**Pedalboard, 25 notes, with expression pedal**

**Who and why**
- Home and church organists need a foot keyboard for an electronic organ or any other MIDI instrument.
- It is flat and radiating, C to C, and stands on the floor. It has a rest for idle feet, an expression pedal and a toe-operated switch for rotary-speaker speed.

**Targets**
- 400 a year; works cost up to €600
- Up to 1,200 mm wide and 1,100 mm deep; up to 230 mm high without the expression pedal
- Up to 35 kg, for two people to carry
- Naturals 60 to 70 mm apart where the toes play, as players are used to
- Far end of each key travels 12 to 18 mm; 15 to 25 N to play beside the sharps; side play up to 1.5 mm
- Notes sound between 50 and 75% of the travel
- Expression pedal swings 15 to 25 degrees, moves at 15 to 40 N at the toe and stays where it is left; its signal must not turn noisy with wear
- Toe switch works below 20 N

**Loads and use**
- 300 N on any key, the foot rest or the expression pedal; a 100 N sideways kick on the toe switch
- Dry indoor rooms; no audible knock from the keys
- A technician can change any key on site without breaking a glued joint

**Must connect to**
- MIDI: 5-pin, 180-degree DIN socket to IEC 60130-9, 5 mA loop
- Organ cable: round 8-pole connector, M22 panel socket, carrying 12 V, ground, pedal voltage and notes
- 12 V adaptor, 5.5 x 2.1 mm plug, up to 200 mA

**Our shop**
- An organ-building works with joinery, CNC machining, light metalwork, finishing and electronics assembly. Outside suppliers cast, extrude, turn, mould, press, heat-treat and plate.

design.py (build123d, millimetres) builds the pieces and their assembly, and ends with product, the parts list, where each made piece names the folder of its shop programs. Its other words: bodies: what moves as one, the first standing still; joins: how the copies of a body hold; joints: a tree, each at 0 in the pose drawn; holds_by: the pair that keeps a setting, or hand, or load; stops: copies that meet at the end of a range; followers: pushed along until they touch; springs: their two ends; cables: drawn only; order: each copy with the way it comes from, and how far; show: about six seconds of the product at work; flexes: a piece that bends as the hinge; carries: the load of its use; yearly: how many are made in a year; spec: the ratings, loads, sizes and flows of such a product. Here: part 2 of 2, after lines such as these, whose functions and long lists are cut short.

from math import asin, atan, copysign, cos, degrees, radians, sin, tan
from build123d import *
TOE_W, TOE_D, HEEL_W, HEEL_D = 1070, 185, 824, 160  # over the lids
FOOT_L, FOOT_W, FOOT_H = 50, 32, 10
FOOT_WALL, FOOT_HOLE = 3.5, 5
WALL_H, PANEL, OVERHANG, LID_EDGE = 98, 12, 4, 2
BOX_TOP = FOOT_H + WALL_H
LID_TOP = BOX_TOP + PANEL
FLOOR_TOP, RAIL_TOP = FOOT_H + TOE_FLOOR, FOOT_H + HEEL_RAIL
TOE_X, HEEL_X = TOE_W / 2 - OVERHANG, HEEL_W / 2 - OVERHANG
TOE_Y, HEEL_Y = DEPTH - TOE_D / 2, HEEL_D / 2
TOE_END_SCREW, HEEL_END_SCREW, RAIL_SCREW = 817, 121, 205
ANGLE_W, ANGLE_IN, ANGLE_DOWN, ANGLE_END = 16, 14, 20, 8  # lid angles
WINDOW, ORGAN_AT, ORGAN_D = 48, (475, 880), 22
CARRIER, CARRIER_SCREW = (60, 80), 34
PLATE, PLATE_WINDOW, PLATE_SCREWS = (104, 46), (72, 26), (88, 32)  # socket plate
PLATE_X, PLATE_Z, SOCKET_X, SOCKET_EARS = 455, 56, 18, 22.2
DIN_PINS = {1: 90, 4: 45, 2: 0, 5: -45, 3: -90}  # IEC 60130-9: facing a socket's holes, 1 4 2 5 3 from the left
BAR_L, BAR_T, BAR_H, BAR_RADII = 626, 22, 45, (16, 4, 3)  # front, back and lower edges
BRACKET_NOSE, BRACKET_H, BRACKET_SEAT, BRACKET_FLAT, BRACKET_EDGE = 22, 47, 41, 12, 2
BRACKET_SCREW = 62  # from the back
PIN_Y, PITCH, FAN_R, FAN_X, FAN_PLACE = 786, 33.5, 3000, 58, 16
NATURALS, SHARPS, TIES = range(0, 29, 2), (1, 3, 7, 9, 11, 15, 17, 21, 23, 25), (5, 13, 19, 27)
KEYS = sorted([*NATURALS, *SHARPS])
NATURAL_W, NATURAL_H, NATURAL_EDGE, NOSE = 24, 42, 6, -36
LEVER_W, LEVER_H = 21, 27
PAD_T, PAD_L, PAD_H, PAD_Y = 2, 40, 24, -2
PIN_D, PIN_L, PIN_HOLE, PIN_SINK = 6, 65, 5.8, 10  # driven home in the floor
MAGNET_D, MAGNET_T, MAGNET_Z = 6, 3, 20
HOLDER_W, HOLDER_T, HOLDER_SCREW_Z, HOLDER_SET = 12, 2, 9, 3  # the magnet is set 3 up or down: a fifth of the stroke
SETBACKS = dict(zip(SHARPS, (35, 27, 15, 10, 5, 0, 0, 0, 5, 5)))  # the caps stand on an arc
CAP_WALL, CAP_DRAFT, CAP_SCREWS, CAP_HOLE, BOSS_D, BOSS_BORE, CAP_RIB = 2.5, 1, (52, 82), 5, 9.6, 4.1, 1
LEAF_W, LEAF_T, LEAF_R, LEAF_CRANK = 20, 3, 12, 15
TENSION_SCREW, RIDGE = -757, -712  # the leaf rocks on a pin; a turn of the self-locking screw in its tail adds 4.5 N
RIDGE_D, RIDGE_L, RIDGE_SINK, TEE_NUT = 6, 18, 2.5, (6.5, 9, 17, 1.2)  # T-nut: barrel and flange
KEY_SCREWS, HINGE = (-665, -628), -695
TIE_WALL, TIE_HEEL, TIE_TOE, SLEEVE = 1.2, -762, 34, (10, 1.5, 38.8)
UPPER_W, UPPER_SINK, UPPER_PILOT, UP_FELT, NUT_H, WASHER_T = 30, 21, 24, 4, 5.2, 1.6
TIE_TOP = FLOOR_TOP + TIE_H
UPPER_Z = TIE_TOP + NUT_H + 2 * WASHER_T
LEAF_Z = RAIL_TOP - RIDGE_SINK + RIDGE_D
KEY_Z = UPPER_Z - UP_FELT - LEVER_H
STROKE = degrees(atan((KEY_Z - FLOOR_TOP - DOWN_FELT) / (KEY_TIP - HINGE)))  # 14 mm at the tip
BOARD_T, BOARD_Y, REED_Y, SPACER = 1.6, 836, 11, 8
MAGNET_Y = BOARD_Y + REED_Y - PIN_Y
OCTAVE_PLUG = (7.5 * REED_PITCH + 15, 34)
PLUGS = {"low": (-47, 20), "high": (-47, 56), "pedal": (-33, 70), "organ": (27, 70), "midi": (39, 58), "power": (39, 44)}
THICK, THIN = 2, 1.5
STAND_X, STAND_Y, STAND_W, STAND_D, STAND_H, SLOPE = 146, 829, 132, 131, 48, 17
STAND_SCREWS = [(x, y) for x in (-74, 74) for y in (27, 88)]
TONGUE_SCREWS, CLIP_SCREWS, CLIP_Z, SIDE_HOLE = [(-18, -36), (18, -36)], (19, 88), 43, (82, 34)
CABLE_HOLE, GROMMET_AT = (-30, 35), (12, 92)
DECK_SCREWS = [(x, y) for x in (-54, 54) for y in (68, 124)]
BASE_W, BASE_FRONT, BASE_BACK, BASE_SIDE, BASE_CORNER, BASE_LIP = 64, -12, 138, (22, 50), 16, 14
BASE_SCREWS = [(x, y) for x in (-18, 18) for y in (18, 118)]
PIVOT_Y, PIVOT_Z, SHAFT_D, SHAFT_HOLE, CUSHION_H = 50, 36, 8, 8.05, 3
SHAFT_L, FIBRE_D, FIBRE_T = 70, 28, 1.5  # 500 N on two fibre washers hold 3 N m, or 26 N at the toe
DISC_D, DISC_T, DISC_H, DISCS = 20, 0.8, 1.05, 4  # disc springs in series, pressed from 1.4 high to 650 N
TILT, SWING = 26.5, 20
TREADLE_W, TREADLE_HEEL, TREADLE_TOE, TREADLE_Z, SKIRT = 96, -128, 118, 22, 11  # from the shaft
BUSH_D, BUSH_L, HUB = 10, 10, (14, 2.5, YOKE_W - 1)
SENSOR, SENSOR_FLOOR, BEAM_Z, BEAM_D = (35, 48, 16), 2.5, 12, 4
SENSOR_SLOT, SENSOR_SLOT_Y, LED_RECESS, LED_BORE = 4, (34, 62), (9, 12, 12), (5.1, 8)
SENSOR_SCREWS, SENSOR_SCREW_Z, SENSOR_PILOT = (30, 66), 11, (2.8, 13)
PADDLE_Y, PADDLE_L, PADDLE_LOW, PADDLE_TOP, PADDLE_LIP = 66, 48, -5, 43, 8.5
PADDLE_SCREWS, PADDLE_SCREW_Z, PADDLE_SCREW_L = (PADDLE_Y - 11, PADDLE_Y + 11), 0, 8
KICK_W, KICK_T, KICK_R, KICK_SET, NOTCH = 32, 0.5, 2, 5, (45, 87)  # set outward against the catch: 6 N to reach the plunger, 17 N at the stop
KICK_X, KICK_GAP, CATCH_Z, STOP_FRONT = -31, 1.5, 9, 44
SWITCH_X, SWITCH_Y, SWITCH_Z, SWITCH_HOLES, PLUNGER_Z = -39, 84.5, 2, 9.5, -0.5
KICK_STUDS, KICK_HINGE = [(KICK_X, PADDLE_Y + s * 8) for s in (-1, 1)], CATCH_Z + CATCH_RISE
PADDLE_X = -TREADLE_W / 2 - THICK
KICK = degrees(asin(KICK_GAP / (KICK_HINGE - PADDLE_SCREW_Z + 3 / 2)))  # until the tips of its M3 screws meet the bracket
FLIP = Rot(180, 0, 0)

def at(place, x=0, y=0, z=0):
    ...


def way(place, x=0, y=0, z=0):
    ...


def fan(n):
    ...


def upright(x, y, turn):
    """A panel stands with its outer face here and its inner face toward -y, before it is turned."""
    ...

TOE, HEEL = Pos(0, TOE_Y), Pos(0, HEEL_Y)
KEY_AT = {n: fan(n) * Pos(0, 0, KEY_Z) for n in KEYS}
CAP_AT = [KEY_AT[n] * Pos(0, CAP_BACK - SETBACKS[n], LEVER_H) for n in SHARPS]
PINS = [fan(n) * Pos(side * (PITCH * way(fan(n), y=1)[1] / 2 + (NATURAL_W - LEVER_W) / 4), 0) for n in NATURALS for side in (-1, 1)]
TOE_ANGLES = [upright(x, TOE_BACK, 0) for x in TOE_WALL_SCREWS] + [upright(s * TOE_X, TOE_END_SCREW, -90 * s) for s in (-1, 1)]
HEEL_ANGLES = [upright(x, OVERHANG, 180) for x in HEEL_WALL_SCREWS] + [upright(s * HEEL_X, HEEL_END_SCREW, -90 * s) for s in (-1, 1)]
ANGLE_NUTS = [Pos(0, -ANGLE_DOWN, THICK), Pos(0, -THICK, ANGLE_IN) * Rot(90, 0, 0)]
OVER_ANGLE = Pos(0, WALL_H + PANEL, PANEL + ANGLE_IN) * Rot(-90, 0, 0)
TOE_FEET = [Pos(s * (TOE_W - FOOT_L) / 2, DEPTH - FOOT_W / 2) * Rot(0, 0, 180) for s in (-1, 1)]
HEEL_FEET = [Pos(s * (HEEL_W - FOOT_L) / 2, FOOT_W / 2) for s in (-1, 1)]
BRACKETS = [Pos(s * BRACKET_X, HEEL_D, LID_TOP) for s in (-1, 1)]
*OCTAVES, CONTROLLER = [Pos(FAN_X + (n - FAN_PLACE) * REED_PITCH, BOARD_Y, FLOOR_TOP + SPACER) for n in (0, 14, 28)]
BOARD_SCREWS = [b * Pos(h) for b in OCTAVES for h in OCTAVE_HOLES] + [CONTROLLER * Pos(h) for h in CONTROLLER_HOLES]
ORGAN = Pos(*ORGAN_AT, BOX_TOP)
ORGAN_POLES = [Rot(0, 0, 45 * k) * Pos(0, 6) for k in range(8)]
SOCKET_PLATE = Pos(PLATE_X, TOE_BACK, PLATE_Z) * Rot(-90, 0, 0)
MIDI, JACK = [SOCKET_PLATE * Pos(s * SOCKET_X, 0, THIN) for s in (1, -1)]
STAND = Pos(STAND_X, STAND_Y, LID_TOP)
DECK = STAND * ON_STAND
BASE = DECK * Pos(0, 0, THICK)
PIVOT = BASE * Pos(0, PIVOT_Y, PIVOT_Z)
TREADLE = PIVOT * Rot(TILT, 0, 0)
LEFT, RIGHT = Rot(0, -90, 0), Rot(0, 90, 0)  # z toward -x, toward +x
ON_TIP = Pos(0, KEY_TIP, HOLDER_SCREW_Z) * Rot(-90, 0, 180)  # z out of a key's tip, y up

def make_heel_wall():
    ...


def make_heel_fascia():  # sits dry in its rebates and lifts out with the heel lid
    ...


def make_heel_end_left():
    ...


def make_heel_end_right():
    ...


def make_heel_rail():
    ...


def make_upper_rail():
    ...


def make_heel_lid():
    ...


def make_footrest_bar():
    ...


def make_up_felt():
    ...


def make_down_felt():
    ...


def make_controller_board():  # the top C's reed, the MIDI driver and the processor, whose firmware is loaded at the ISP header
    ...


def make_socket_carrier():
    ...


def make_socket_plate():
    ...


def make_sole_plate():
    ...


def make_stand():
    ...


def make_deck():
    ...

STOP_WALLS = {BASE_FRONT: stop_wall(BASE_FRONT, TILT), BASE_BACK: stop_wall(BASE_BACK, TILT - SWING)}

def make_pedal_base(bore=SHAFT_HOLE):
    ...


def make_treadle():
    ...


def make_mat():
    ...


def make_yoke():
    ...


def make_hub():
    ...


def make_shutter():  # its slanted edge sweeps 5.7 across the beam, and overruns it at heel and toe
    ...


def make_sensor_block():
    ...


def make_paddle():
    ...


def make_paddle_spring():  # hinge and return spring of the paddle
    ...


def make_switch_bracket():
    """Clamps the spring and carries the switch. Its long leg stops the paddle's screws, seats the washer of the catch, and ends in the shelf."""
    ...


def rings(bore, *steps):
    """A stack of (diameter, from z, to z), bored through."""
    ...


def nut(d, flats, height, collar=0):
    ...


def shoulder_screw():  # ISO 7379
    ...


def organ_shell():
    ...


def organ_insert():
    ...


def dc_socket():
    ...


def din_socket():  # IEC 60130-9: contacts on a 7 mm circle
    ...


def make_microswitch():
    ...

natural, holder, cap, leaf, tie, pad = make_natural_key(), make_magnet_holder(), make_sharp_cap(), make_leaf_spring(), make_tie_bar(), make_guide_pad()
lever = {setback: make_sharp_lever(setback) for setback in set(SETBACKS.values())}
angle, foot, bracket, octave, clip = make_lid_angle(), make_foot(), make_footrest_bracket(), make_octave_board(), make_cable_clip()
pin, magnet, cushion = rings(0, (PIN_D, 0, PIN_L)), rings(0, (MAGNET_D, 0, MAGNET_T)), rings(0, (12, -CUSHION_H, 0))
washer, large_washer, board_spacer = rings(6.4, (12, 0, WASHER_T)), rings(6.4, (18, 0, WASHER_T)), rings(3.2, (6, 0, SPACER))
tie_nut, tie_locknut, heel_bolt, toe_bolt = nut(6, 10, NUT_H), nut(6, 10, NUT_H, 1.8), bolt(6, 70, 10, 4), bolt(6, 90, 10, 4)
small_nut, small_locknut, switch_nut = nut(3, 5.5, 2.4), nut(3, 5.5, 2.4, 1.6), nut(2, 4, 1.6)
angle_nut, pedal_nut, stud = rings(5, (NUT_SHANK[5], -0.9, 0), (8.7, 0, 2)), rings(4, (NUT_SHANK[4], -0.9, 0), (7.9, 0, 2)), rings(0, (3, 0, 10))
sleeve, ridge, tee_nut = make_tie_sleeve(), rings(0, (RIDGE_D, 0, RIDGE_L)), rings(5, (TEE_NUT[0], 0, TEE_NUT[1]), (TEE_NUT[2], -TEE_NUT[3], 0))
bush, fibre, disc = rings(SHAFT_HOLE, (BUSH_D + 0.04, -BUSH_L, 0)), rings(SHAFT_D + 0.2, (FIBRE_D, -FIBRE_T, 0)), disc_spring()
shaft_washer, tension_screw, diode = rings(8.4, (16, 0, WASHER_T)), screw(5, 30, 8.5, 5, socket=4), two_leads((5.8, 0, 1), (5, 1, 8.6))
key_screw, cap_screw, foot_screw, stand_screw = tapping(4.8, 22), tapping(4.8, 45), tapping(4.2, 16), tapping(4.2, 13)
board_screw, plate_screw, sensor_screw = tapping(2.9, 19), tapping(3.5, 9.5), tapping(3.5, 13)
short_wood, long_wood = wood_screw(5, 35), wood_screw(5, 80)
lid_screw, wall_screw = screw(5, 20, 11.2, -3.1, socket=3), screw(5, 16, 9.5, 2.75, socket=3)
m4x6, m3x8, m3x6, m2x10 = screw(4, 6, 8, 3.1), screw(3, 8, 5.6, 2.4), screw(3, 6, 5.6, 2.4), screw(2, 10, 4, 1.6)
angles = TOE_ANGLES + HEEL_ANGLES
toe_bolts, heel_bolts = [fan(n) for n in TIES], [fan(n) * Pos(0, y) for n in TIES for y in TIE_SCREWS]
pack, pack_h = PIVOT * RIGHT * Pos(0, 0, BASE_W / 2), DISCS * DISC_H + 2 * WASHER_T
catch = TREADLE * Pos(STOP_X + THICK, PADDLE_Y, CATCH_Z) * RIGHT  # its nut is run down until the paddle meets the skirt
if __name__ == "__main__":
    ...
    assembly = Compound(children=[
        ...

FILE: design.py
        Pos(0, PIN_Y, UPPER_Z) * make_upper_rail(),  # Upper rail-1
        HEEL * Pos(0, 0, FOOT_H) * make_heel_rail(),  # Heel rail-1
        upright(0, OVERHANG, 180) * make_heel_wall(),  # Heel wall-1
        upright(0, HEEL_D - OVERHANG, 0) * make_heel_fascia(),  # Heel fascia-1
        upright(-HEEL_X, HEEL_Y, 90) * make_heel_end_left(),  # Heel end left-1

        upright(HEEL_X, HEEL_Y, -90) * make_heel_end_right(),  # Heel end right-1
        HEEL * Pos(0, 0, BOX_TOP) * make_heel_lid(),  # Heel lid-1
        *[a * Pos(0, WALL_H, PANEL) * angle for a in angles],  # Lid angle
        *[a * Pos(0, WALL_H, PANEL) * seat * angle_nut for a in angles for seat in ANGLE_NUTS],  # Angle nut
        *[a * Pos(0, WALL_H - ANGLE_DOWN) * FLIP * wall_screw for a in angles],  # Wall screw
        *[a * OVER_ANGLE * lid_screw for a in angles],  # Lid screw
        *[Pos(s * RAIL_SCREW, PIN_Y, LID_TOP) * short_wood for s in (-1, 1)],  # Wood screw
        *[f * foot for f in TOE_FEET + HEEL_FEET],  # Foot
        *[f * Pos(0, FOOT_HOLE, FOOT_H - FOOT_WALL) * FLIP * foot_screw for f in TOE_FEET + HEEL_FEET],  # Foot screw
        *[b * bracket for b in BRACKETS],  # Footrest bracket
        Pos(0, HEEL_D - BAR_T / 2, LID_TOP + BRACKET_SEAT) * make_footrest_bar(),  # Footrest bar-1
        *[b * Pos(0, -BRACKET_SCREW, -PANEL) * FLIP * short_wood for b in BRACKETS],  # Wood screw
        *[b * Pos(0, -BAR_T / 2, -PANEL) * FLIP * long_wood for b in BRACKETS],  # Footrest screw
        *[fan(n) * Pos(0, 0, FLOOR_TOP) * tie for n in TIES],  # Tie bar
        *[p * Pos(0, 0, FLOOR_TOP + TIE_WALL) * sleeve for p in toe_bolts + heel_bolts],  # Tie sleeve
        *[p * Pos(0, 0, FOOT_H - WASHER_T) * large_washer for p in toe_bolts + heel_bolts],  # Tie washer
        *[p * Pos(0, 0, FOOT_H - WASHER_T) * FLIP * toe_bolt for p in toe_bolts],  # Toe bolt
        *[p * Pos(0, 0, FOOT_H - WASHER_T) * FLIP * heel_bolt for p in heel_bolts],  # Heel bolt
        *[p * Pos(0, 0, TIE_TOP) * washer for p in toe_bolts + heel_bolts],  # Sleeve washer
        *[p * Pos(0, 0, TIE_TOP + WASHER_T) * tie_nut for p in toe_bolts],  # Tie nut
        *[p * Pos(0, 0, TIE_TOP + WASHER_T) * tie_locknut for p in heel_bolts],  # Tie locknut
        *[p * Pos(0, 0, z) * washer for z in (UPPER_Z - WASHER_T, BOX_TOP - UPPER_SINK) for p in toe_bolts],  # Rail washer
        *[p * Pos(0, 0, BOX_TOP - UPPER_SINK + WASHER_T) * tie_locknut for p in toe_bolts],  # Tie locknut
        *[p * Pos(0, 0, FLOOR_TOP - PIN_SINK) * pin for p in PINS],  # Guide pin
        Pos(0, PIN_Y, FLOOR_TOP) * make_down_felt(),  # Down felt-1
        Pos(0, PIN_Y, UPPER_Z - UP_FELT) * make_up_felt(),  # Up felt-1
        *[KEY_AT[n] * natural for n in NATURALS],  # Natural key
        *[KEY_AT[n] * lever[0] for n in SHARPS if SETBACKS[n] == 0],  # Sharp lever 0
        *[KEY_AT[n] * lever[5] for n in SHARPS if SETBACKS[n] == 5],  # Sharp lever 5
        *[KEY_AT[n] * lever[10] for n in SHARPS if SETBACKS[n] == 10],  # Sharp lever 10
        *[KEY_AT[n] * lever[15] for n in SHARPS if SETBACKS[n] == 15],  # Sharp lever 15
        *[KEY_AT[n] * lever[27] for n in SHARPS if SETBACKS[n] == 27],  # Sharp lever 27
        *[KEY_AT[n] * lever[35] for n in SHARPS if SETBACKS[n] == 35],  # Sharp lever 35
        *[c * cap for c in CAP_AT],  # Sharp cap
        *[c * Pos(0, -y, -LEVER_H) * FLIP * cap_screw for c in CAP_AT for y in CAP_SCREWS],  # Cap screw
        *[fan(n) * Pos(0, 0, LEAF_Z) * leaf for n in KEYS],  # Leaf spring
        *[KEY_AT[n] * Pos(0, y, -LEAF_T) * FLIP * key_screw for n in KEYS for y in KEY_SCREWS],  # Key screw
        *[fan(n) * Pos(-RIDGE_L / 2, RIDGE, LEAF_Z - RIDGE_D / 2) * RIGHT * ridge for n in KEYS],  # Ridge pin
        *[fan(n) * Pos(0, TENSION_SCREW, FOOT_H) * tee_nut for n in KEYS],  # Tension nut
        *[fan(n) * Pos(0, TENSION_SCREW, LEAF_Z + LEAF_T) * tension_screw for n in KEYS],  # Tension screw
        *[KEY_AT[n] * Pos(0, PAD_Y, LEVER_H / 2) * side * Pos(0, 0, (LEVER_W if n in SHARPS else NATURAL_W) / 2) * pad for n in KEYS for side in (LEFT, RIGHT)],  # Guide pad
        *[KEY_AT[n] * ON_TIP * holder for n in KEYS],  # Magnet holder
        *[KEY_AT[n] * ON_TIP * Pos(0, 0, HOLDER_T) * board_screw for n in KEYS],  # Holder screw
        *[KEY_AT[n] * Pos(0, MAGNET_Y + MAGNET_T / 2, MAGNET_Z) * Rot(90, 0, 0) * magnet for n in KEYS],  # Magnet
        *[b * octave for b in OCTAVES],  # Octave board
        CONTROLLER * make_controller_board(),  # Controller board-1
        *[p * Pos(0, 0, -SPACER) * board_spacer for p in BOARD_SCREWS],  # Board spacer
        *[p * Pos(0, 0, BOARD_T) * board_screw for p in BOARD_SCREWS],  # Board screw
        SOCKET_PLATE * make_socket_plate(),  # Socket plate-1
        MIDI * din_socket(),  # MIDI socket-1
        *[MIDI * Pos(s * SOCKET_EARS / 2, 0, 1) * m3x6 for s in (-1, 1)],  # Socket screw
        *[MIDI * Pos(s * SOCKET_EARS / 2, 0, -THIN) * FLIP * Rot(0, 0, 30) * small_nut for s in (-1, 1)],  # Socket nut
        JACK * dc_socket(),  # Power socket-1
        JACK * Pos(0, 0, -THIN) * FLIP * nut(8, 13, 4),  # Power nut-1
        *[SOCKET_PLATE * p * Pos(0, 0, THIN) * plate_screw for p in GridLocations(*PLATE_SCREWS, 2, 2)],  # Plate screw
        ORGAN * make_socket_carrier(),  # Socket carrier-1

        *[ORGAN * Pos(0, s * CARRIER_SCREW, -THIN) * FLIP * plate_screw for s in (-1, 1)],  # Plate screw
        ORGAN * organ_shell(),  # Organ socket-1
        ORGAN * organ_insert(),  # Organ socket insert-1
        ORGAN * Pos(0, 0, -THIN) * FLIP * nut(ORGAN_D, 26, 4),  # Organ nut-1
        STAND * make_sole_plate(),  # Sole plate-1
        STAND * make_stand(),  # Stand-1
        *[STAND * Pos(*p, 2 * THICK) * stand_screw for p in STAND_SCREWS],  # Stand screw
        *[STAND * Pos(*p, THICK) * stand_screw for p in TONGUE_SCREWS],  # Stand screw
        *[STAND * Pos(THICK - STAND_W / 2, y, CLIP_Z) * clip for y in CLIP_SCREWS],  # Cable clip
        *[STAND * Pos(-STAND_W / 2, y, CLIP_Z) * LEFT * m3x8 for y in CLIP_SCREWS],  # Clip screw
        *[STAND * Pos(THICK + 2 - STAND_W / 2, y, CLIP_Z) * RIGHT * small_nut for y in CLIP_SCREWS],  # Clip nut
        *[DECK * Pos(*p, -THICK) * FLIP * pedal_nut for p in DECK_SCREWS],  # Pedal nut
        DECK * make_deck(),  # Deck-1
        *[DECK * Pos(p) * FLIP * pedal_nut for p in BASE_SCREWS],  # Pedal nut
        *[DECK * Pos(*p, THICK) * m4x6 for p in DECK_SCREWS],  # Pedal screw
        BASE * make_pedal_base(),  # Pedal base-1
        *[BASE * Pos(*p, THICK) * m4x6 for p in BASE_SCREWS],  # Pedal screw
        BASE * Pos(GROMMET_AT) * rings(6.5, (14, -2, 0), (10, 0, THICK), (14, THICK, THICK + 2)),  # Grommet-1
        *[BASE * seat * FLIP * cushion for _, _, seat in STOP_WALLS.values()],  # Cushion
        BASE * make_sensor_block(),  # Sensor block-1
        *[BASE * Pos(-BASE_W / 2, y, SENSOR_SCREW_Z) * LEFT * sensor_screw for y in SENSOR_SCREWS],  # Sensor screw
        BASE * Pos(THICK - BASE_W / 2 + LED_RECESS[0] - 1, PIVOT_Y, BEAM_Z) * RIGHT * diode,  # Sensor LED-1
        BASE * Pos(THICK - BASE_W / 2 + SENSOR[0] + 1, PIVOT_Y, BEAM_Z) * LEFT * diode,
        PIVOT * Pos(-BASE_W / 2, 0) * LEFT * shoulder_screw(),  # Shaft-1
        *[PIVOT * side * Pos(0, 0, BASE_W / 2 - THICK) * fibre for side in (LEFT, RIGHT)],  # Friction washer
        *[pack * Pos(0, 0, z) * shaft_washer for z in (0, pack_h - WASHER_T)],  # Shaft washer
        *[pack * Pos(0, 0, WASHER_T + (k + k % 2) * DISC_H) * Rot(180 * k, 0, 0) * disc for k in range(DISCS)],  # Disc spring
        pack * Pos(0, 0, pack_h) * washer,  # Locknut washer-1
        pack * Pos(0, 0, pack_h + WASHER_T) * tie_locknut,  # Locknut-1
        TREADLE * make_treadle(),  # Treadle-1
        TREADLE * Pos(0, (TREADLE_HEEL + TREADLE_TOE) / 2, TREADLE_Z + THICK) * make_mat(),  # Mat-1
        TREADLE * make_yoke(),  # Yoke-1
        TREADLE * RIGHT * Pos(0, 0, -HUB[2] / 2) * make_hub(),  # Hub-1
        *[TREADLE * side * Pos(0, 0, HUB[2] / 2) * bush for side in (LEFT, RIGHT)],  # Hub bush
        TREADLE * make_shutter(),  # Shutter-1
        TREADLE * make_paddle(),  # Paddle-1
        TREADLE * make_paddle_spring(),  # Paddle spring-1
        TREADLE * make_switch_bracket(),  # Switch bracket-1
        *[TREADLE * Pos(*p, TREADLE_Z + THICK) * FLIP * stud for p in KICK_STUDS],  # Spring stud
        *[TREADLE * Pos(*p, TREADLE_Z - KICK_T - THICK) * FLIP * small_locknut for p in KICK_STUDS],  # Spring nut
        *[TREADLE * Pos(PADDLE_X, y, PADDLE_SCREW_Z) * LEFT * m3x8 for y in PADDLE_SCREWS],  # Paddle screw
        *[TREADLE * Pos(-TREADLE_W / 2 + KICK_T, y, PADDLE_SCREW_Z) * RIGHT * small_locknut for y in PADDLE_SCREWS],  # Paddle nut
        TREADLE * Pos(PADDLE_X, PADDLE_Y, CATCH_Z) * RIGHT * rings(0, (3, 0, 18)),  # Paddle stud-1
        catch * rings(3.2, (6, 0, 0.5)),  # Paddle washer-1
        catch * Pos(0, 0, 0.5) * small_locknut,  # Paddle nut-3
        TREADLE * Pos(SWITCH_X, SWITCH_Y, SWITCH_Z) * make_microswitch(),  # Kick switch-1
        TREADLE * Pos(-TREADLE_W / 2 + 0.4, SWITCH_Y + 3.2, PLUNGER_Z) * RIGHT * rings(0, (2, 0, 4.5)),  # Kick switch plunger-1
        *[TREADLE * Pos(SWITCH_X, SWITCH_Y + 6.4, SWITCH_Z + s * SWITCH_HOLES / 2) * Rot(-90, 0, 0) * m2x10 for s in (-1, 1)],  # Switch screw
        *[TREADLE * Pos(SWITCH_X, SWITCH_Y - THICK, SWITCH_Z + s * SWITCH_HOLES / 2) * Rot(90, 0, 0) * switch_nut for s in (-1, 1)],  # Switch nut
    ])


def made(folder, material, finish, **more):
    return {"folder": folder, "material": material, "finish": finish, **more}


def bought(name, finish=None, **more):
    return {"bought": name, **({"finish": finish} if finish else {}), **more}


def thread(male, d, pitch, start, end):
    return {"male": male, "d": d, "pitch": pitch, "from": [0, 0, start], "to": [0, 0, end]}


def copies(name, first, last=None):
    """Copies 1 to first, or first to last."""
    return [f"{name}-{n}" for n in (range(first, last + 1) if last else range(1, first + 1))]


def put(names, place=Pos(), toward=(0, 0, 1), travel=130):
    return {"put": [names] if isinstance(names, str) else names, "from": way(place, *toward), "travel": travel}


def group(name, steps, *more, **words):
    return [{"group": name, "steps": steps}, put("@" + name, *more, **words)]


def on(place, point, toward, body="frame"):
    return [body, at(place, *point), way(place, *toward)]


def within(steps):
    """The copies that these steps put, those in groups too."""
    return [c for step in steps for c in (within(step["steps"]) if "group" in step else step["put"]) if c[0] != "@"]


def plug(name, toward, aside=0):
    x, y = PLUGS[name]
    return on(CONTROLLER, (x + aside, y, BOARD_T + 4) if name == "organ" else (x, y + aside, BOARD_T + 4), toward)


def cable(d, colour, *through):
    return {"d": d, "finish": colour + " plastic", "through": through}


UP, DOWN, WEST, EAST, FRONT, BACK = (0, 0, 1), (0, 0, -1), (-1, 0, 0), (1, 0, 0), (0, -1, 0), (0, 1, 0)
NOTES = [note + str(octave) for octave in (2, 3, 4) for note in "C C# D D# E F F# G G# A A# B".split()][:25]  # MIDI 36 to 60
STAIN, HONEY, BROWN, BLACK, DARK = "#622818 mahogany", "#e2ae74 maple", "#4a3230 paint", "black paint", "blackened steel"
ORGAN_SOCKET = "round panel socket M22, 8 poles, 12 V in"
SHEATH_END = on(BASE, (*GROMMET_AT, 8), UP)
key_bodies, key_joints, key_stops, key_springs, key_joins, key_steps = {}, [], [], [], [], []
for i, (n, note) in enumerate(zip(KEYS, NOTES), 1):
    place, k = KEY_AT[n], (SHARPS if n in SHARPS else NATURALS).index(n) + 1
    key = f"Sharp lever {SETBACKS[n]}-{[*SETBACKS.values()][:k].count(SETBACKS[n])}" if n in SHARPS else f"Natural key-{k}"
    leaf_copy, holder_copy, magnet_copy = f"Leaf spring-{i}", f"Magnet holder-{i}", f"Magnet-{i}"
    pads, screws = copies("Guide pad", 2 * i - 1, 2 * i), copies("Key screw", 2 * i - 1, 2 * i)
    steps = [{"put": [key]}, *[put(c, place, BACK, 30) for c in (holder_copy, f"Holder screw-{i}", magnet_copy)],
             put(pads[0], place, WEST, 10), put(pads[1], place, EAST, 10), put(leaf_copy, toward=DOWN, travel=20), put(screws, toward=DOWN, travel=30)]
    if n in SHARPS:
        steps += [put(f"Sharp cap-{k}", travel=20), put(copies("Cap screw", 2 * k - 1, 2 * k), toward=DOWN, travel=70)]
    key_bodies[note] = [c for c in within(steps) if c != leaf_copy]
    key_joins += [[magnet_copy, holder_copy, "glue"], *[[c, key, "glue"] for c in pads]]
    key_joints.append({"name": note, "type": "hinge", "on": "frame", "moves": note, "at": at(place, 0, HINGE, (LEAF_Z - KEY_Z) / 2),
                       "axis": way(place, -1), "range": [0, STROKE], "flexes": leaf_copy})  # the leaf bends along its length; the hinge is its centre of turning
    key_stops += [{"joint": note, "at": 0, "between": [key, "Up felt-1"]}, {"joint": note, "at": STROKE, "between": [key, "Down felt-1"]}]
    key_springs.append({"copy": leaf_copy, "from": ["frame", at(fan(n), 0, TENSION_SCREW, LEAF_Z + LEAF_T / 2)], "to": [note, at(place, 0, KEY_SCREWS[0], -LEAF_T / 2)]})
    key_steps += group("key " + note, steps)

paddle_body = ["Paddle-1", "Paddle stud-1", "Paddle washer-1", *copies("Paddle screw", 2), *copies("Paddle nut", 3)]
switch_steps = [
    {"put": ["Switch bracket-1"]}, put(["Kick switch-1", "Kick switch plunger-1"], TREADLE, BACK, 20),
    put(copies("Switch nut", 2), TREADLE, EAST, 30), put(copies("Switch screw", 2), TREADLE, BACK, 20)]
kick_steps = [
    {"put": ["Paddle-1"]}, put("Paddle stud-1", TREADLE, WEST, 30), put("Paddle spring-1", TREADLE, EAST, 30),
    put(copies("Paddle screw", 2), TREADLE, WEST, 30), put(copies("Paddle nut", 2), TREADLE, EAST, 30),
    *group("switch", switch_steps, TREADLE, EAST, 40), put("Paddle washer-1", TREADLE, EAST, 30), put("Paddle nut-3", TREADLE, EAST, 30)]
treadle_steps = [
    {"put": ["Treadle-1"]}, put(copies("Spring stud", 2), TREADLE, UP, 20), put("Yoke-1", TREADLE, DOWN, 60),
    put("Shutter-1", TREADLE, DOWN, 60), put("Hub-1", TREADLE, WEST, 90),
    put("Hub bush-1", TREADLE, WEST, 30), put("Hub bush-2", TREADLE, EAST, 30), put("Mat-1", TREADLE, UP, 20),
    {"group": "kick", "steps": kick_steps}, {"put": ["@kick"], "path": [way(TREADLE, z=-10), way(TREADLE, -60)]},
    put(copies("Spring nut", 2), TREADLE, DOWN, 60)]
pedal_steps = [
    {"put": ["Stand-1"]}, {"put": copies("Pedal nut", 4), "path": [way(DECK, z=-3), (0, 0, -120)]}, put(copies("Clip screw", 2), toward=WEST, travel=30),
    *[{"put": copies(name, 2), "path": [(10, 0, 0), (0, 0, -60)]} for name in ("Cable clip", "Clip nut")],
    *group("deck", [{"put": ["Deck-1"]}, put(copies("Pedal nut", 5, 8), DECK, DOWN, 20)], DECK), put(copies("Pedal screw", 4), DECK),
    *group("pedal base", [{"put": ["Pedal base-1"]}, put("Grommet-1", BASE, DOWN, 20), put(copies("Cushion", 2), BASE),
                          *group("sensor", [{"put": ["Sensor block-1"]}, put("Sensor LED-1", toward=WEST, travel=30), put("Photocell-1", toward=EAST, travel=30)], BASE),
                          put(copies("Sensor screw", 2), toward=WEST, travel=30)], BASE),
    put(copies("Pedal screw", 5, 8), BASE), *group("treadle", treadle_steps, BASE), put(copies("Friction washer", 2), BASE, BACK), put("Shaft-1", toward=WEST),
    *[put(c, toward=EAST, travel=60) for c in ("Shaft washer-1", *copies("Disc spring", DISCS), "Shaft washer-2", "Locknut washer-1", "Locknut-1")]]

product = {
    "name": "25-note MIDI pedalboard with expression pedal",
    "yearly": 400,
    "pieces": {
        **{name: made(name.lower().replace(" ", "_"), *rest) for names, *rest in [
            (["Toe floor", "Toe wall", "Toe fascia", "Toe end left", "Toe end right", "Toe lid", "Heel rail", "Heel wall", "Heel fascia",
              "Heel end left", "Heel end right", "Heel lid"], "plywood", STAIN),
            (["Footrest bracket"], "beech", STAIN), (["Upper rail"], "beech", "beech"), (["Natural key", "Footrest bar"], "maple", HONEY),
            ([f"Sharp lever {s}" for s in sorted(set(SETBACKS.values()))], "maple", BLACK), (["Sharp cap", "Magnet holder"], "ABS", "black plastic"),
            (["Foot"], "TPE", "black rubber"), (["Mat"], "rubber", "#523a35 rubber"),
            (["Guide pad"], "felt", "#e6e0d2 felt"), (["Up felt"], "felt", "#303030 felt"), (["Down felt"], "felt", "#17603a felt"),
            (["Leaf spring"], "spring steel", DARK), (["Tie bar"], "mild steel S235", BLACK), (["Tie sleeve"], "aluminium 6061-T6", "aluminium"),
            (["Lid angle"], "steel DC01", "zinc steel"),
            (["Socket carrier", "Socket plate"], "steel DC01", BLACK), (["Switch bracket"], "mild steel S235", DARK),
            (["Sole plate", "Stand", "Deck", "Pedal base", "Treadle", "Yoke", "Hub", "Shutter", "Paddle"], "mild steel S235", BROWN),
            (["Sensor block"], "ABS", "black plastic"), (["Octave board", "Controller board"], "FR4", "green plastic")] for name in names},
        "Paddle spring": made("paddle_spring", "spring steel", DARK, flexible=True),
        **{name: bought(size, DARK) for name, size in {
            "Wall screw": "ISO7380 M5x16", "Lid screw": "ISO10642 M5x20", "Wood screw": "WOOD 5x35", "Stand screw": "TAPPING 4.2x13",
            "Clip screw": "ISO7045 M3x8", "Pedal screw": "ISO7045 M4x6", "Sensor screw": "TAPPING 3.5x13", "Paddle screw": "ISO7045 M3x8",
            "Plate screw": "TAPPING 3.5x9.5", "Socket screw": "ISO7045 M3x6"}.items()},
        **{name: bought(size) for name, size in {
            "Foot screw": "TAPPING 4.2x16", "Footrest screw": "WOOD 5x80", "Toe bolt": "ISO4017 M6x90", "Heel bolt": "ISO4017 M6x70",
            "Tie nut": "ISO4032 M6", "Tie locknut": "ISO7040 M6", "Rail washer": "ISO7089 M6", "Sleeve washer": "ISO7089 M6", "Guide pin": "ISO2338 6x65",
            "Cap screw": "TAPPING 4.8x45", "Key screw": "TAPPING 4.8x22", "Tension screw": "ISO4762 M5x30", "Ridge pin": "ISO2338 6x18",
            "Holder screw": "TAPPING 2.9x19", "Magnet": "MAGNET 6x3", "Board screw": "TAPPING 2.9x19", "Cushion": "FOOT 12x3",
            "Angle nut": "CLINCH M5", "Pedal nut": "CLINCH M4", "Socket nut": "ISO4032 M3", "Clip nut": "ISO4032 M3",
            "Power socket": "JACK 5.5x2.1", "Power nut": "ISO4035 M8x1", "Shaft washer": "ISO7089 M8", "Locknut washer": "ISO7089 M6", "Locknut": "ISO7040 M6",
            "Spring stud": "STUD M3x10", "Spring nut": "ISO10511 M3", "Paddle stud": "STUD M3x18", "Paddle nut": "ISO10511 M3",
            "Switch screw": "ISO7045 M2x10", "Switch nut": "ISO4032 M2"}.items()},  # the switch's nuts are locked with lacquer
        "Tie washer": bought("large washer ISO 7093, 6.4 x 18 x 1.6", "zinc steel", material="steel"),
        "Paddle washer": bought("small washer ISO 7092, 3.2 x 6 x 0.5", "zinc steel", material="steel"),
        "Tension nut": bought("pronged T-nut M5 x 9", "zinc steel", material="steel", threads=[thread(False, 5, 0.8, -TEE_NUT[3], TEE_NUT[1])]),
        "Board spacer": bought("spacer 3.2 x 6 x 8", "white plastic", material="PA6"),
        "MIDI socket": bought("DIN chassis socket, 5 poles at 180 degrees", "nickel", grams=7),
        "Organ socket": bought(ORGAN_SOCKET, "nickel", grams=24, threads=[thread(True, ORGAN_D, 1, 0, -14)]),
        "Organ socket insert": bought(ORGAN_SOCKET, "#4fb0a4 plastic", grams=9),
        "Organ nut": bought("panel nut M22 x 1", "nickel", material="brass", threads=[thread(False, ORGAN_D, 1, 0, 4)]),
        "Cable clip": bought("P-clip for 5 mm cable", "black plastic", material="PA6"),
        "Grommet": bought("grommet 6.5 x 10 x 2", "black rubber", material="rubber"),
        "Sensor LED": bought("infrared LED 5 mm, 940 nm, 10 mA", "clear", grams=0.3),
        "Photocell": bought("phototransistor 5 mm with daylight filter, 940 nm", "black plastic", grams=0.3),
        "Shaft": bought("shoulder screw ISO 7379, 8 x 70, M6", DARK, material="steel", threads=[thread(True, 6, 1, -SHAFT_L, -SHAFT_L - 11)]),
        "Hub bush": bought("plain bush 8 x 10 x 10", "white plastic", material="acetal (POM)"),
        "Friction washer": bought("vulcanised fibre washer 8.2 x 28 x 1.5", "#5a2a20 plastic", grams=1),
        "Disc spring": bought("disc spring DIN 2093, 20 x 8.2 x 0.8, free height 1.4", DARK, material="spring steel"),
        "Kick switch": bought("subminiature microswitch 30 V 0.1 A", "black plastic", grams=2),
        "Kick switch plunger": bought("subminiature microswitch 30 V 0.1 A", "red plastic", grams=0.1),
    },
    "bodies": {
        "frame": ["Toe floor-1"], **key_bodies, "paddle": paddle_body, "plunger": ["Kick switch plunger-1"],
        "treadle": [c for c in within(treadle_steps) if c not in (*paddle_body, "Kick switch plunger-1")],
    },
    "joins": [
        *[[f"{box} end {side}-1", f"{box} {piece}-1", "glue"] for box, floor in (("Toe", "floor"), ("Heel", "rail")) for side in ("left", "right") for piece in (floor, "wall")],
        ["Toe wall-1", "Toe floor-1", "glue"], ["Heel wall-1", "Heel rail-1", "glue"],
        ["Upper rail-1", "Toe fascia-1", "glue"], ["Heel fascia-1", "Heel lid-1", "glue"],  # each pair unscrews as one, and the keys lift out singly
        ["Up felt-1", "Upper rail-1", "glue"], ["Down felt-1", "Toe floor-1", "glue"], ["Mat-1", "Treadle-1", "glue"],
        *[["Footrest bar-1", c, "glue"] for c in copies("Footrest bracket", 2)],
        *[[c, "Toe floor-1", "press"] for c in copies("Guide pin", len(PINS))], *key_joins,
        *[[c, "Heel rail-1", "press"] for c in copies("Tension nut", len(KEYS))], *[[c, "Hub-1", "press"] for c in copies("Hub bush", 2)],
        ["Yoke-1", "Treadle-1", "weld"], ["Shutter-1", "Yoke-1", "weld"], ["Hub-1", "Yoke-1", "weld"],  # spot welds, and tacks inside the cheeks
        # Self-clinching nuts and studs go into the flat before it is bent and coated, and hold by a groove that the sheet flows into
        *[[c, f"Lid angle-{k // 2 + 1}", "press"] for k, c in enumerate(copies("Angle nut", 18))],
        *[[c, "Stand-1" if k < 4 else "Deck-1", "press"] for k, c in enumerate(copies("Pedal nut", 8))],
        *[[c, "Treadle-1", "press"] for c in copies("Spring stud", 2)], ["Paddle stud-1", "Paddle-1", "press"],
        *[[c, "Pedal base-1", "glue"] for c in copies("Cushion", 2)],
        ["Sensor LED-1", "Sensor block-1", "glue"], ["Photocell-1", "Sensor block-1", "glue"],
    ],
    "joints": [
        *key_joints,
        {"name": "swell", "type": "hinge", "on": "frame", "moves": "treadle", "at": at(PIVOT), "axis": WEST, "range": [0, SWING],
         "holds_by": ["Friction washer-2", "Yoke-1"]},  # the disc springs squeeze both washers between the base's walls and the yoke
        {"name": "kick", "type": "hinge", "on": "treadle", "moves": "paddle", "at": at(TREADLE, -TREADLE_W / 2, PADDLE_Y, KICK_HINGE), "axis": way(TREADLE, *FRONT),
         "range": [0, KICK], "flexes": "Paddle spring-1"},
        {"name": "plunger", "type": "slide", "on": "treadle", "moves": "plunger", "at": at(TREADLE, SWITCH_X, SWITCH_Y + 3.2, PLUNGER_Z), "axis": EAST, "range": [0, 1.4]},
    ],
    "stops": [
        *key_stops,
        {"joint": "swell", "at": 0, "between": ["Treadle-1", "Cushion-1"]}, {"joint": "swell", "at": SWING, "between": ["Treadle-1", "Cushion-2"]},
        {"joint": "kick", "at": 0, "between": ["Paddle-1", "Treadle-1"]}, {"joint": "kick", "at": KICK, "between": ["Paddle screw-1", "Switch bracket-1"]},
    ],
    "followers": [{"joint": "plunger", "between": ["Kick switch plunger-1", "Paddle-1"], "toward": -1}],
    "springs": [*key_springs, {"copy": "Paddle spring-1", "from": ["treadle", at(TREADLE, KICK_X, PADDLE_Y, TREADLE_Z - KICK_T / 2)],
                               "to": ["paddle", at(TREADLE, (KICK_T - TREADLE_W) / 2, PADDLE_Y, PADDLE_SCREW_Z)]}],

    "cables": [
        *[cable(1, "grey", on(board, (OCTAVE_PLUG[0] + 2 * k, OCTAVE_PLUG[1], BOARD_T + 4), UP), on(board, (OCTAVE_PLUG[0] + 30, y + 1.2 * k, 20), EAST),
                on(CONTROLLER, (-80, y + 1.2 * k, 20), EAST), plug(name, DOWN, 2 * k))
          for board, name, y in zip(OCTAVES, ("low", "high"), (48, 60)) for k in range(-3, 4)],  # seven cores to each octave
        *[cable(1.4, colour, plug("power", UP, s), on(JACK, (2 * s, 0, -12.5), UP)) for s, colour in ((-1, "red"), (1, "black"))],
        *[cable(1.4, colour, plug("midi", UP, 2 * k - 2), on(MIDI * Rot(0, 0, DIN_PINS[pin]), (0, 3.5, -18), UP))
          for k, (pin, colour) in enumerate(((4, "red"), (2, "black"), (5, "white")))],  # source, screen and sink
        *[cable(1.4, colour, plug("organ", UP, 2 * k - 4), on(ORGAN * ORGAN_POLES[k], (0, 0, -18), UP))
          for k, colour in enumerate(("red", "black", "yellow", "blue", "white"))],  # 12 V, ground, swell and the note loop
        cable(5, "black", plug("pedal", UP), on(CONTROLLER, (-80, 70, 35), WEST), on(STAND, (*CABLE_HOLE, -20), UP), on(STAND, (*CABLE_HOLE, 4), UP),
              on(STAND, (-45, 6, 26), (-1, 0, 1)), *[on(STAND, (THICK + 3.6 - STAND_W / 2, y, CLIP_Z - 10), BACK) for y in CLIP_SCREWS],
              on(BASE, (*GROMMET_AT, -18), UP), SHEATH_END),
        *[wire for s, colour in ((-1, "black"), (1, "red")) for wire in (
            cable(1.2, colour, SHEATH_END, on(BASE, (17, 62, 18), FRONT), on(BASE, (9.5, PIVOT_Y + s * 1.25, BEAM_Z), WEST)),
            cable(1.2, colour, SHEATH_END, on(BASE, (-23, 76 + s, 23), FRONT), on(BASE, (-24.5, PIVOT_Y + s * 1.25, BEAM_Z), DOWN)),
            cable(1.2, colour, SHEATH_END, on(TREADLE, (-10, 60 + s, 16), WEST, "treadle"), *[on(TREADLE, (KICK_X, SWITCH_Y + y, 9 + 0.7 * s), BACK, "treadle") for y in (-6, 5)],
                  on(TREADLE, (SWITCH_X + 4, SWITCH_Y + 10 - s, 5), DOWN, "treadle"),
                  on(TREADLE, (SWITCH_X + 4, SWITCH_Y + 4.2, SWITCH_Z - 4 + 4 * s), FRONT, "treadle")))],  # to common and normally open
    ],
    "order": [
        {"put": ["Toe floor-1"]}, put(["Toe end left-1", "Toe end right-1"]), put("Toe wall-1"),
        put(copies("Guide pin", len(PINS))), put("Down felt-1"),
        put(copies("Tie bar", 4)), put(copies("Tie sleeve", 12)),
        *group("heel box", [{"put": ["Heel rail-1"]}, put(copies("Tension nut", len(KEYS)), toward=DOWN, travel=30),
                            put(["Heel end left-1", "Heel end right-1"]), put("Heel wall-1")], toward=DOWN),
        put(copies("Tie washer", 12), toward=DOWN, travel=30), put(copies("Toe bolt", 4) + copies("Heel bolt", 8), toward=DOWN),
        put(copies("Sleeve washer", 12)), put(copies("Tie nut", 4) + copies("Tie locknut", 8)),
        put(copies("Foot", 4), toward=DOWN, travel=30), put(copies("Foot screw", 4), toward=DOWN, travel=30),
        put(copies("Board spacer", 12)), put([*copies("Octave board", 2), "Controller board-1"]), put(copies("Board screw", 12)),
        put(copies("Ridge pin", len(KEYS))), *key_steps,
        *group("sockets", [{"put": ["Socket plate-1"]}, put(["MIDI socket-1", "Power socket-1"], toward=BACK, travel=30), put(copies("Socket screw", 2), toward=BACK, travel=30),
                           put([*copies("Socket nut", 2), "Power nut-1"], toward=FRONT, travel=30)], toward=BACK, travel=40),
        put(copies("Plate screw", 4), toward=BACK, travel=30), put(copies("Rail washer", 4)),
        *group("fascia", [{"put": ["Toe fascia-1"]}, put("Upper rail-1", toward=BACK, travel=50), put("Up felt-1", toward=BACK, travel=50)]),
        put(copies("Rail washer", 5, 8)), put(copies("Tie locknut", 9, 12)),
        put(copies("Tension screw", len(KEYS))),  # with the upper rail on, these draw the tails down; each key's force and magnet are set now
        *[step for n, place in enumerate(TOE_ANGLES + HEEL_ANGLES, 1) for step in (
            *group(f"angle {n}", [{"put": [f"Lid angle-{n}"]}, put(f"Angle nut-{2 * n - 1}", place, UP, 30), put(f"Angle nut-{2 * n}", place, FRONT, 30)]),
            put(f"Wall screw-{n}", place, DOWN, 30))],
        *group("footrest", [{"put": ["Heel lid-1"]}, put(copies("Footrest bracket", 2)), put(copies("Wood screw", 3, 4), toward=DOWN),
                            put("Footrest bar-1"), put(copies("Footrest screw", 2), toward=DOWN), put("Heel fascia-1", toward=DOWN)]),
        *group("toe lid", [{"put": ["Toe lid-1"]}, put("Socket carrier-1", toward=DOWN), put(copies("Plate screw", 5, 6), toward=DOWN),
                           put(["Organ socket-1", "Organ socket insert-1"]), put("Organ nut-1", toward=DOWN), put("Sole plate-1"), put(copies("Stand screw", 5, 6)),
                           *group("pedal", pedal_steps), put(copies("Stand screw", 4), travel=250)]),  # socket and pedal are plugged in as the lid goes on
        put(copies("Lid screw", 9) + copies("Wood screw", 2), travel=250),
    ],
    "show": [
        *[{"move": {last: 0, note: STROKE} if last else {note: STROKE}, "seconds": 0.45} for last, note in zip((None, "C2", "E2", "G2", "A#2", "C3", "D#3"), ("C2", "E2", "G2", "A#2", "C3", "D#3", "C4"))],
        {"move": {"swell": SWING}, "seconds": 1}, {"move": {"kick": KICK}, "seconds": 0.3}, {"move": {"kick": 0}, "seconds": 0.3},
        {"move": {"swell": 0, "C4": 0}, "seconds": 1},
    ],
    "carries": [{"on": ["Footrest bar-1"], "newtons": 300}, {"on": ["Natural key-8"], "newtons": 300}, {"on": ["Sharp cap-1"], "newtons": 300}],
    "spec": {"size": [TOE_W, 960, None], "grams": 30000, "volts": 12, "watts": 1,
             "loads": [{"on": "Mat-1", "newtons": 300, "way": way(TREADLE, *DOWN)}, {"on": "Paddle-1", "newtons": 100, "way": WEST}]},
}
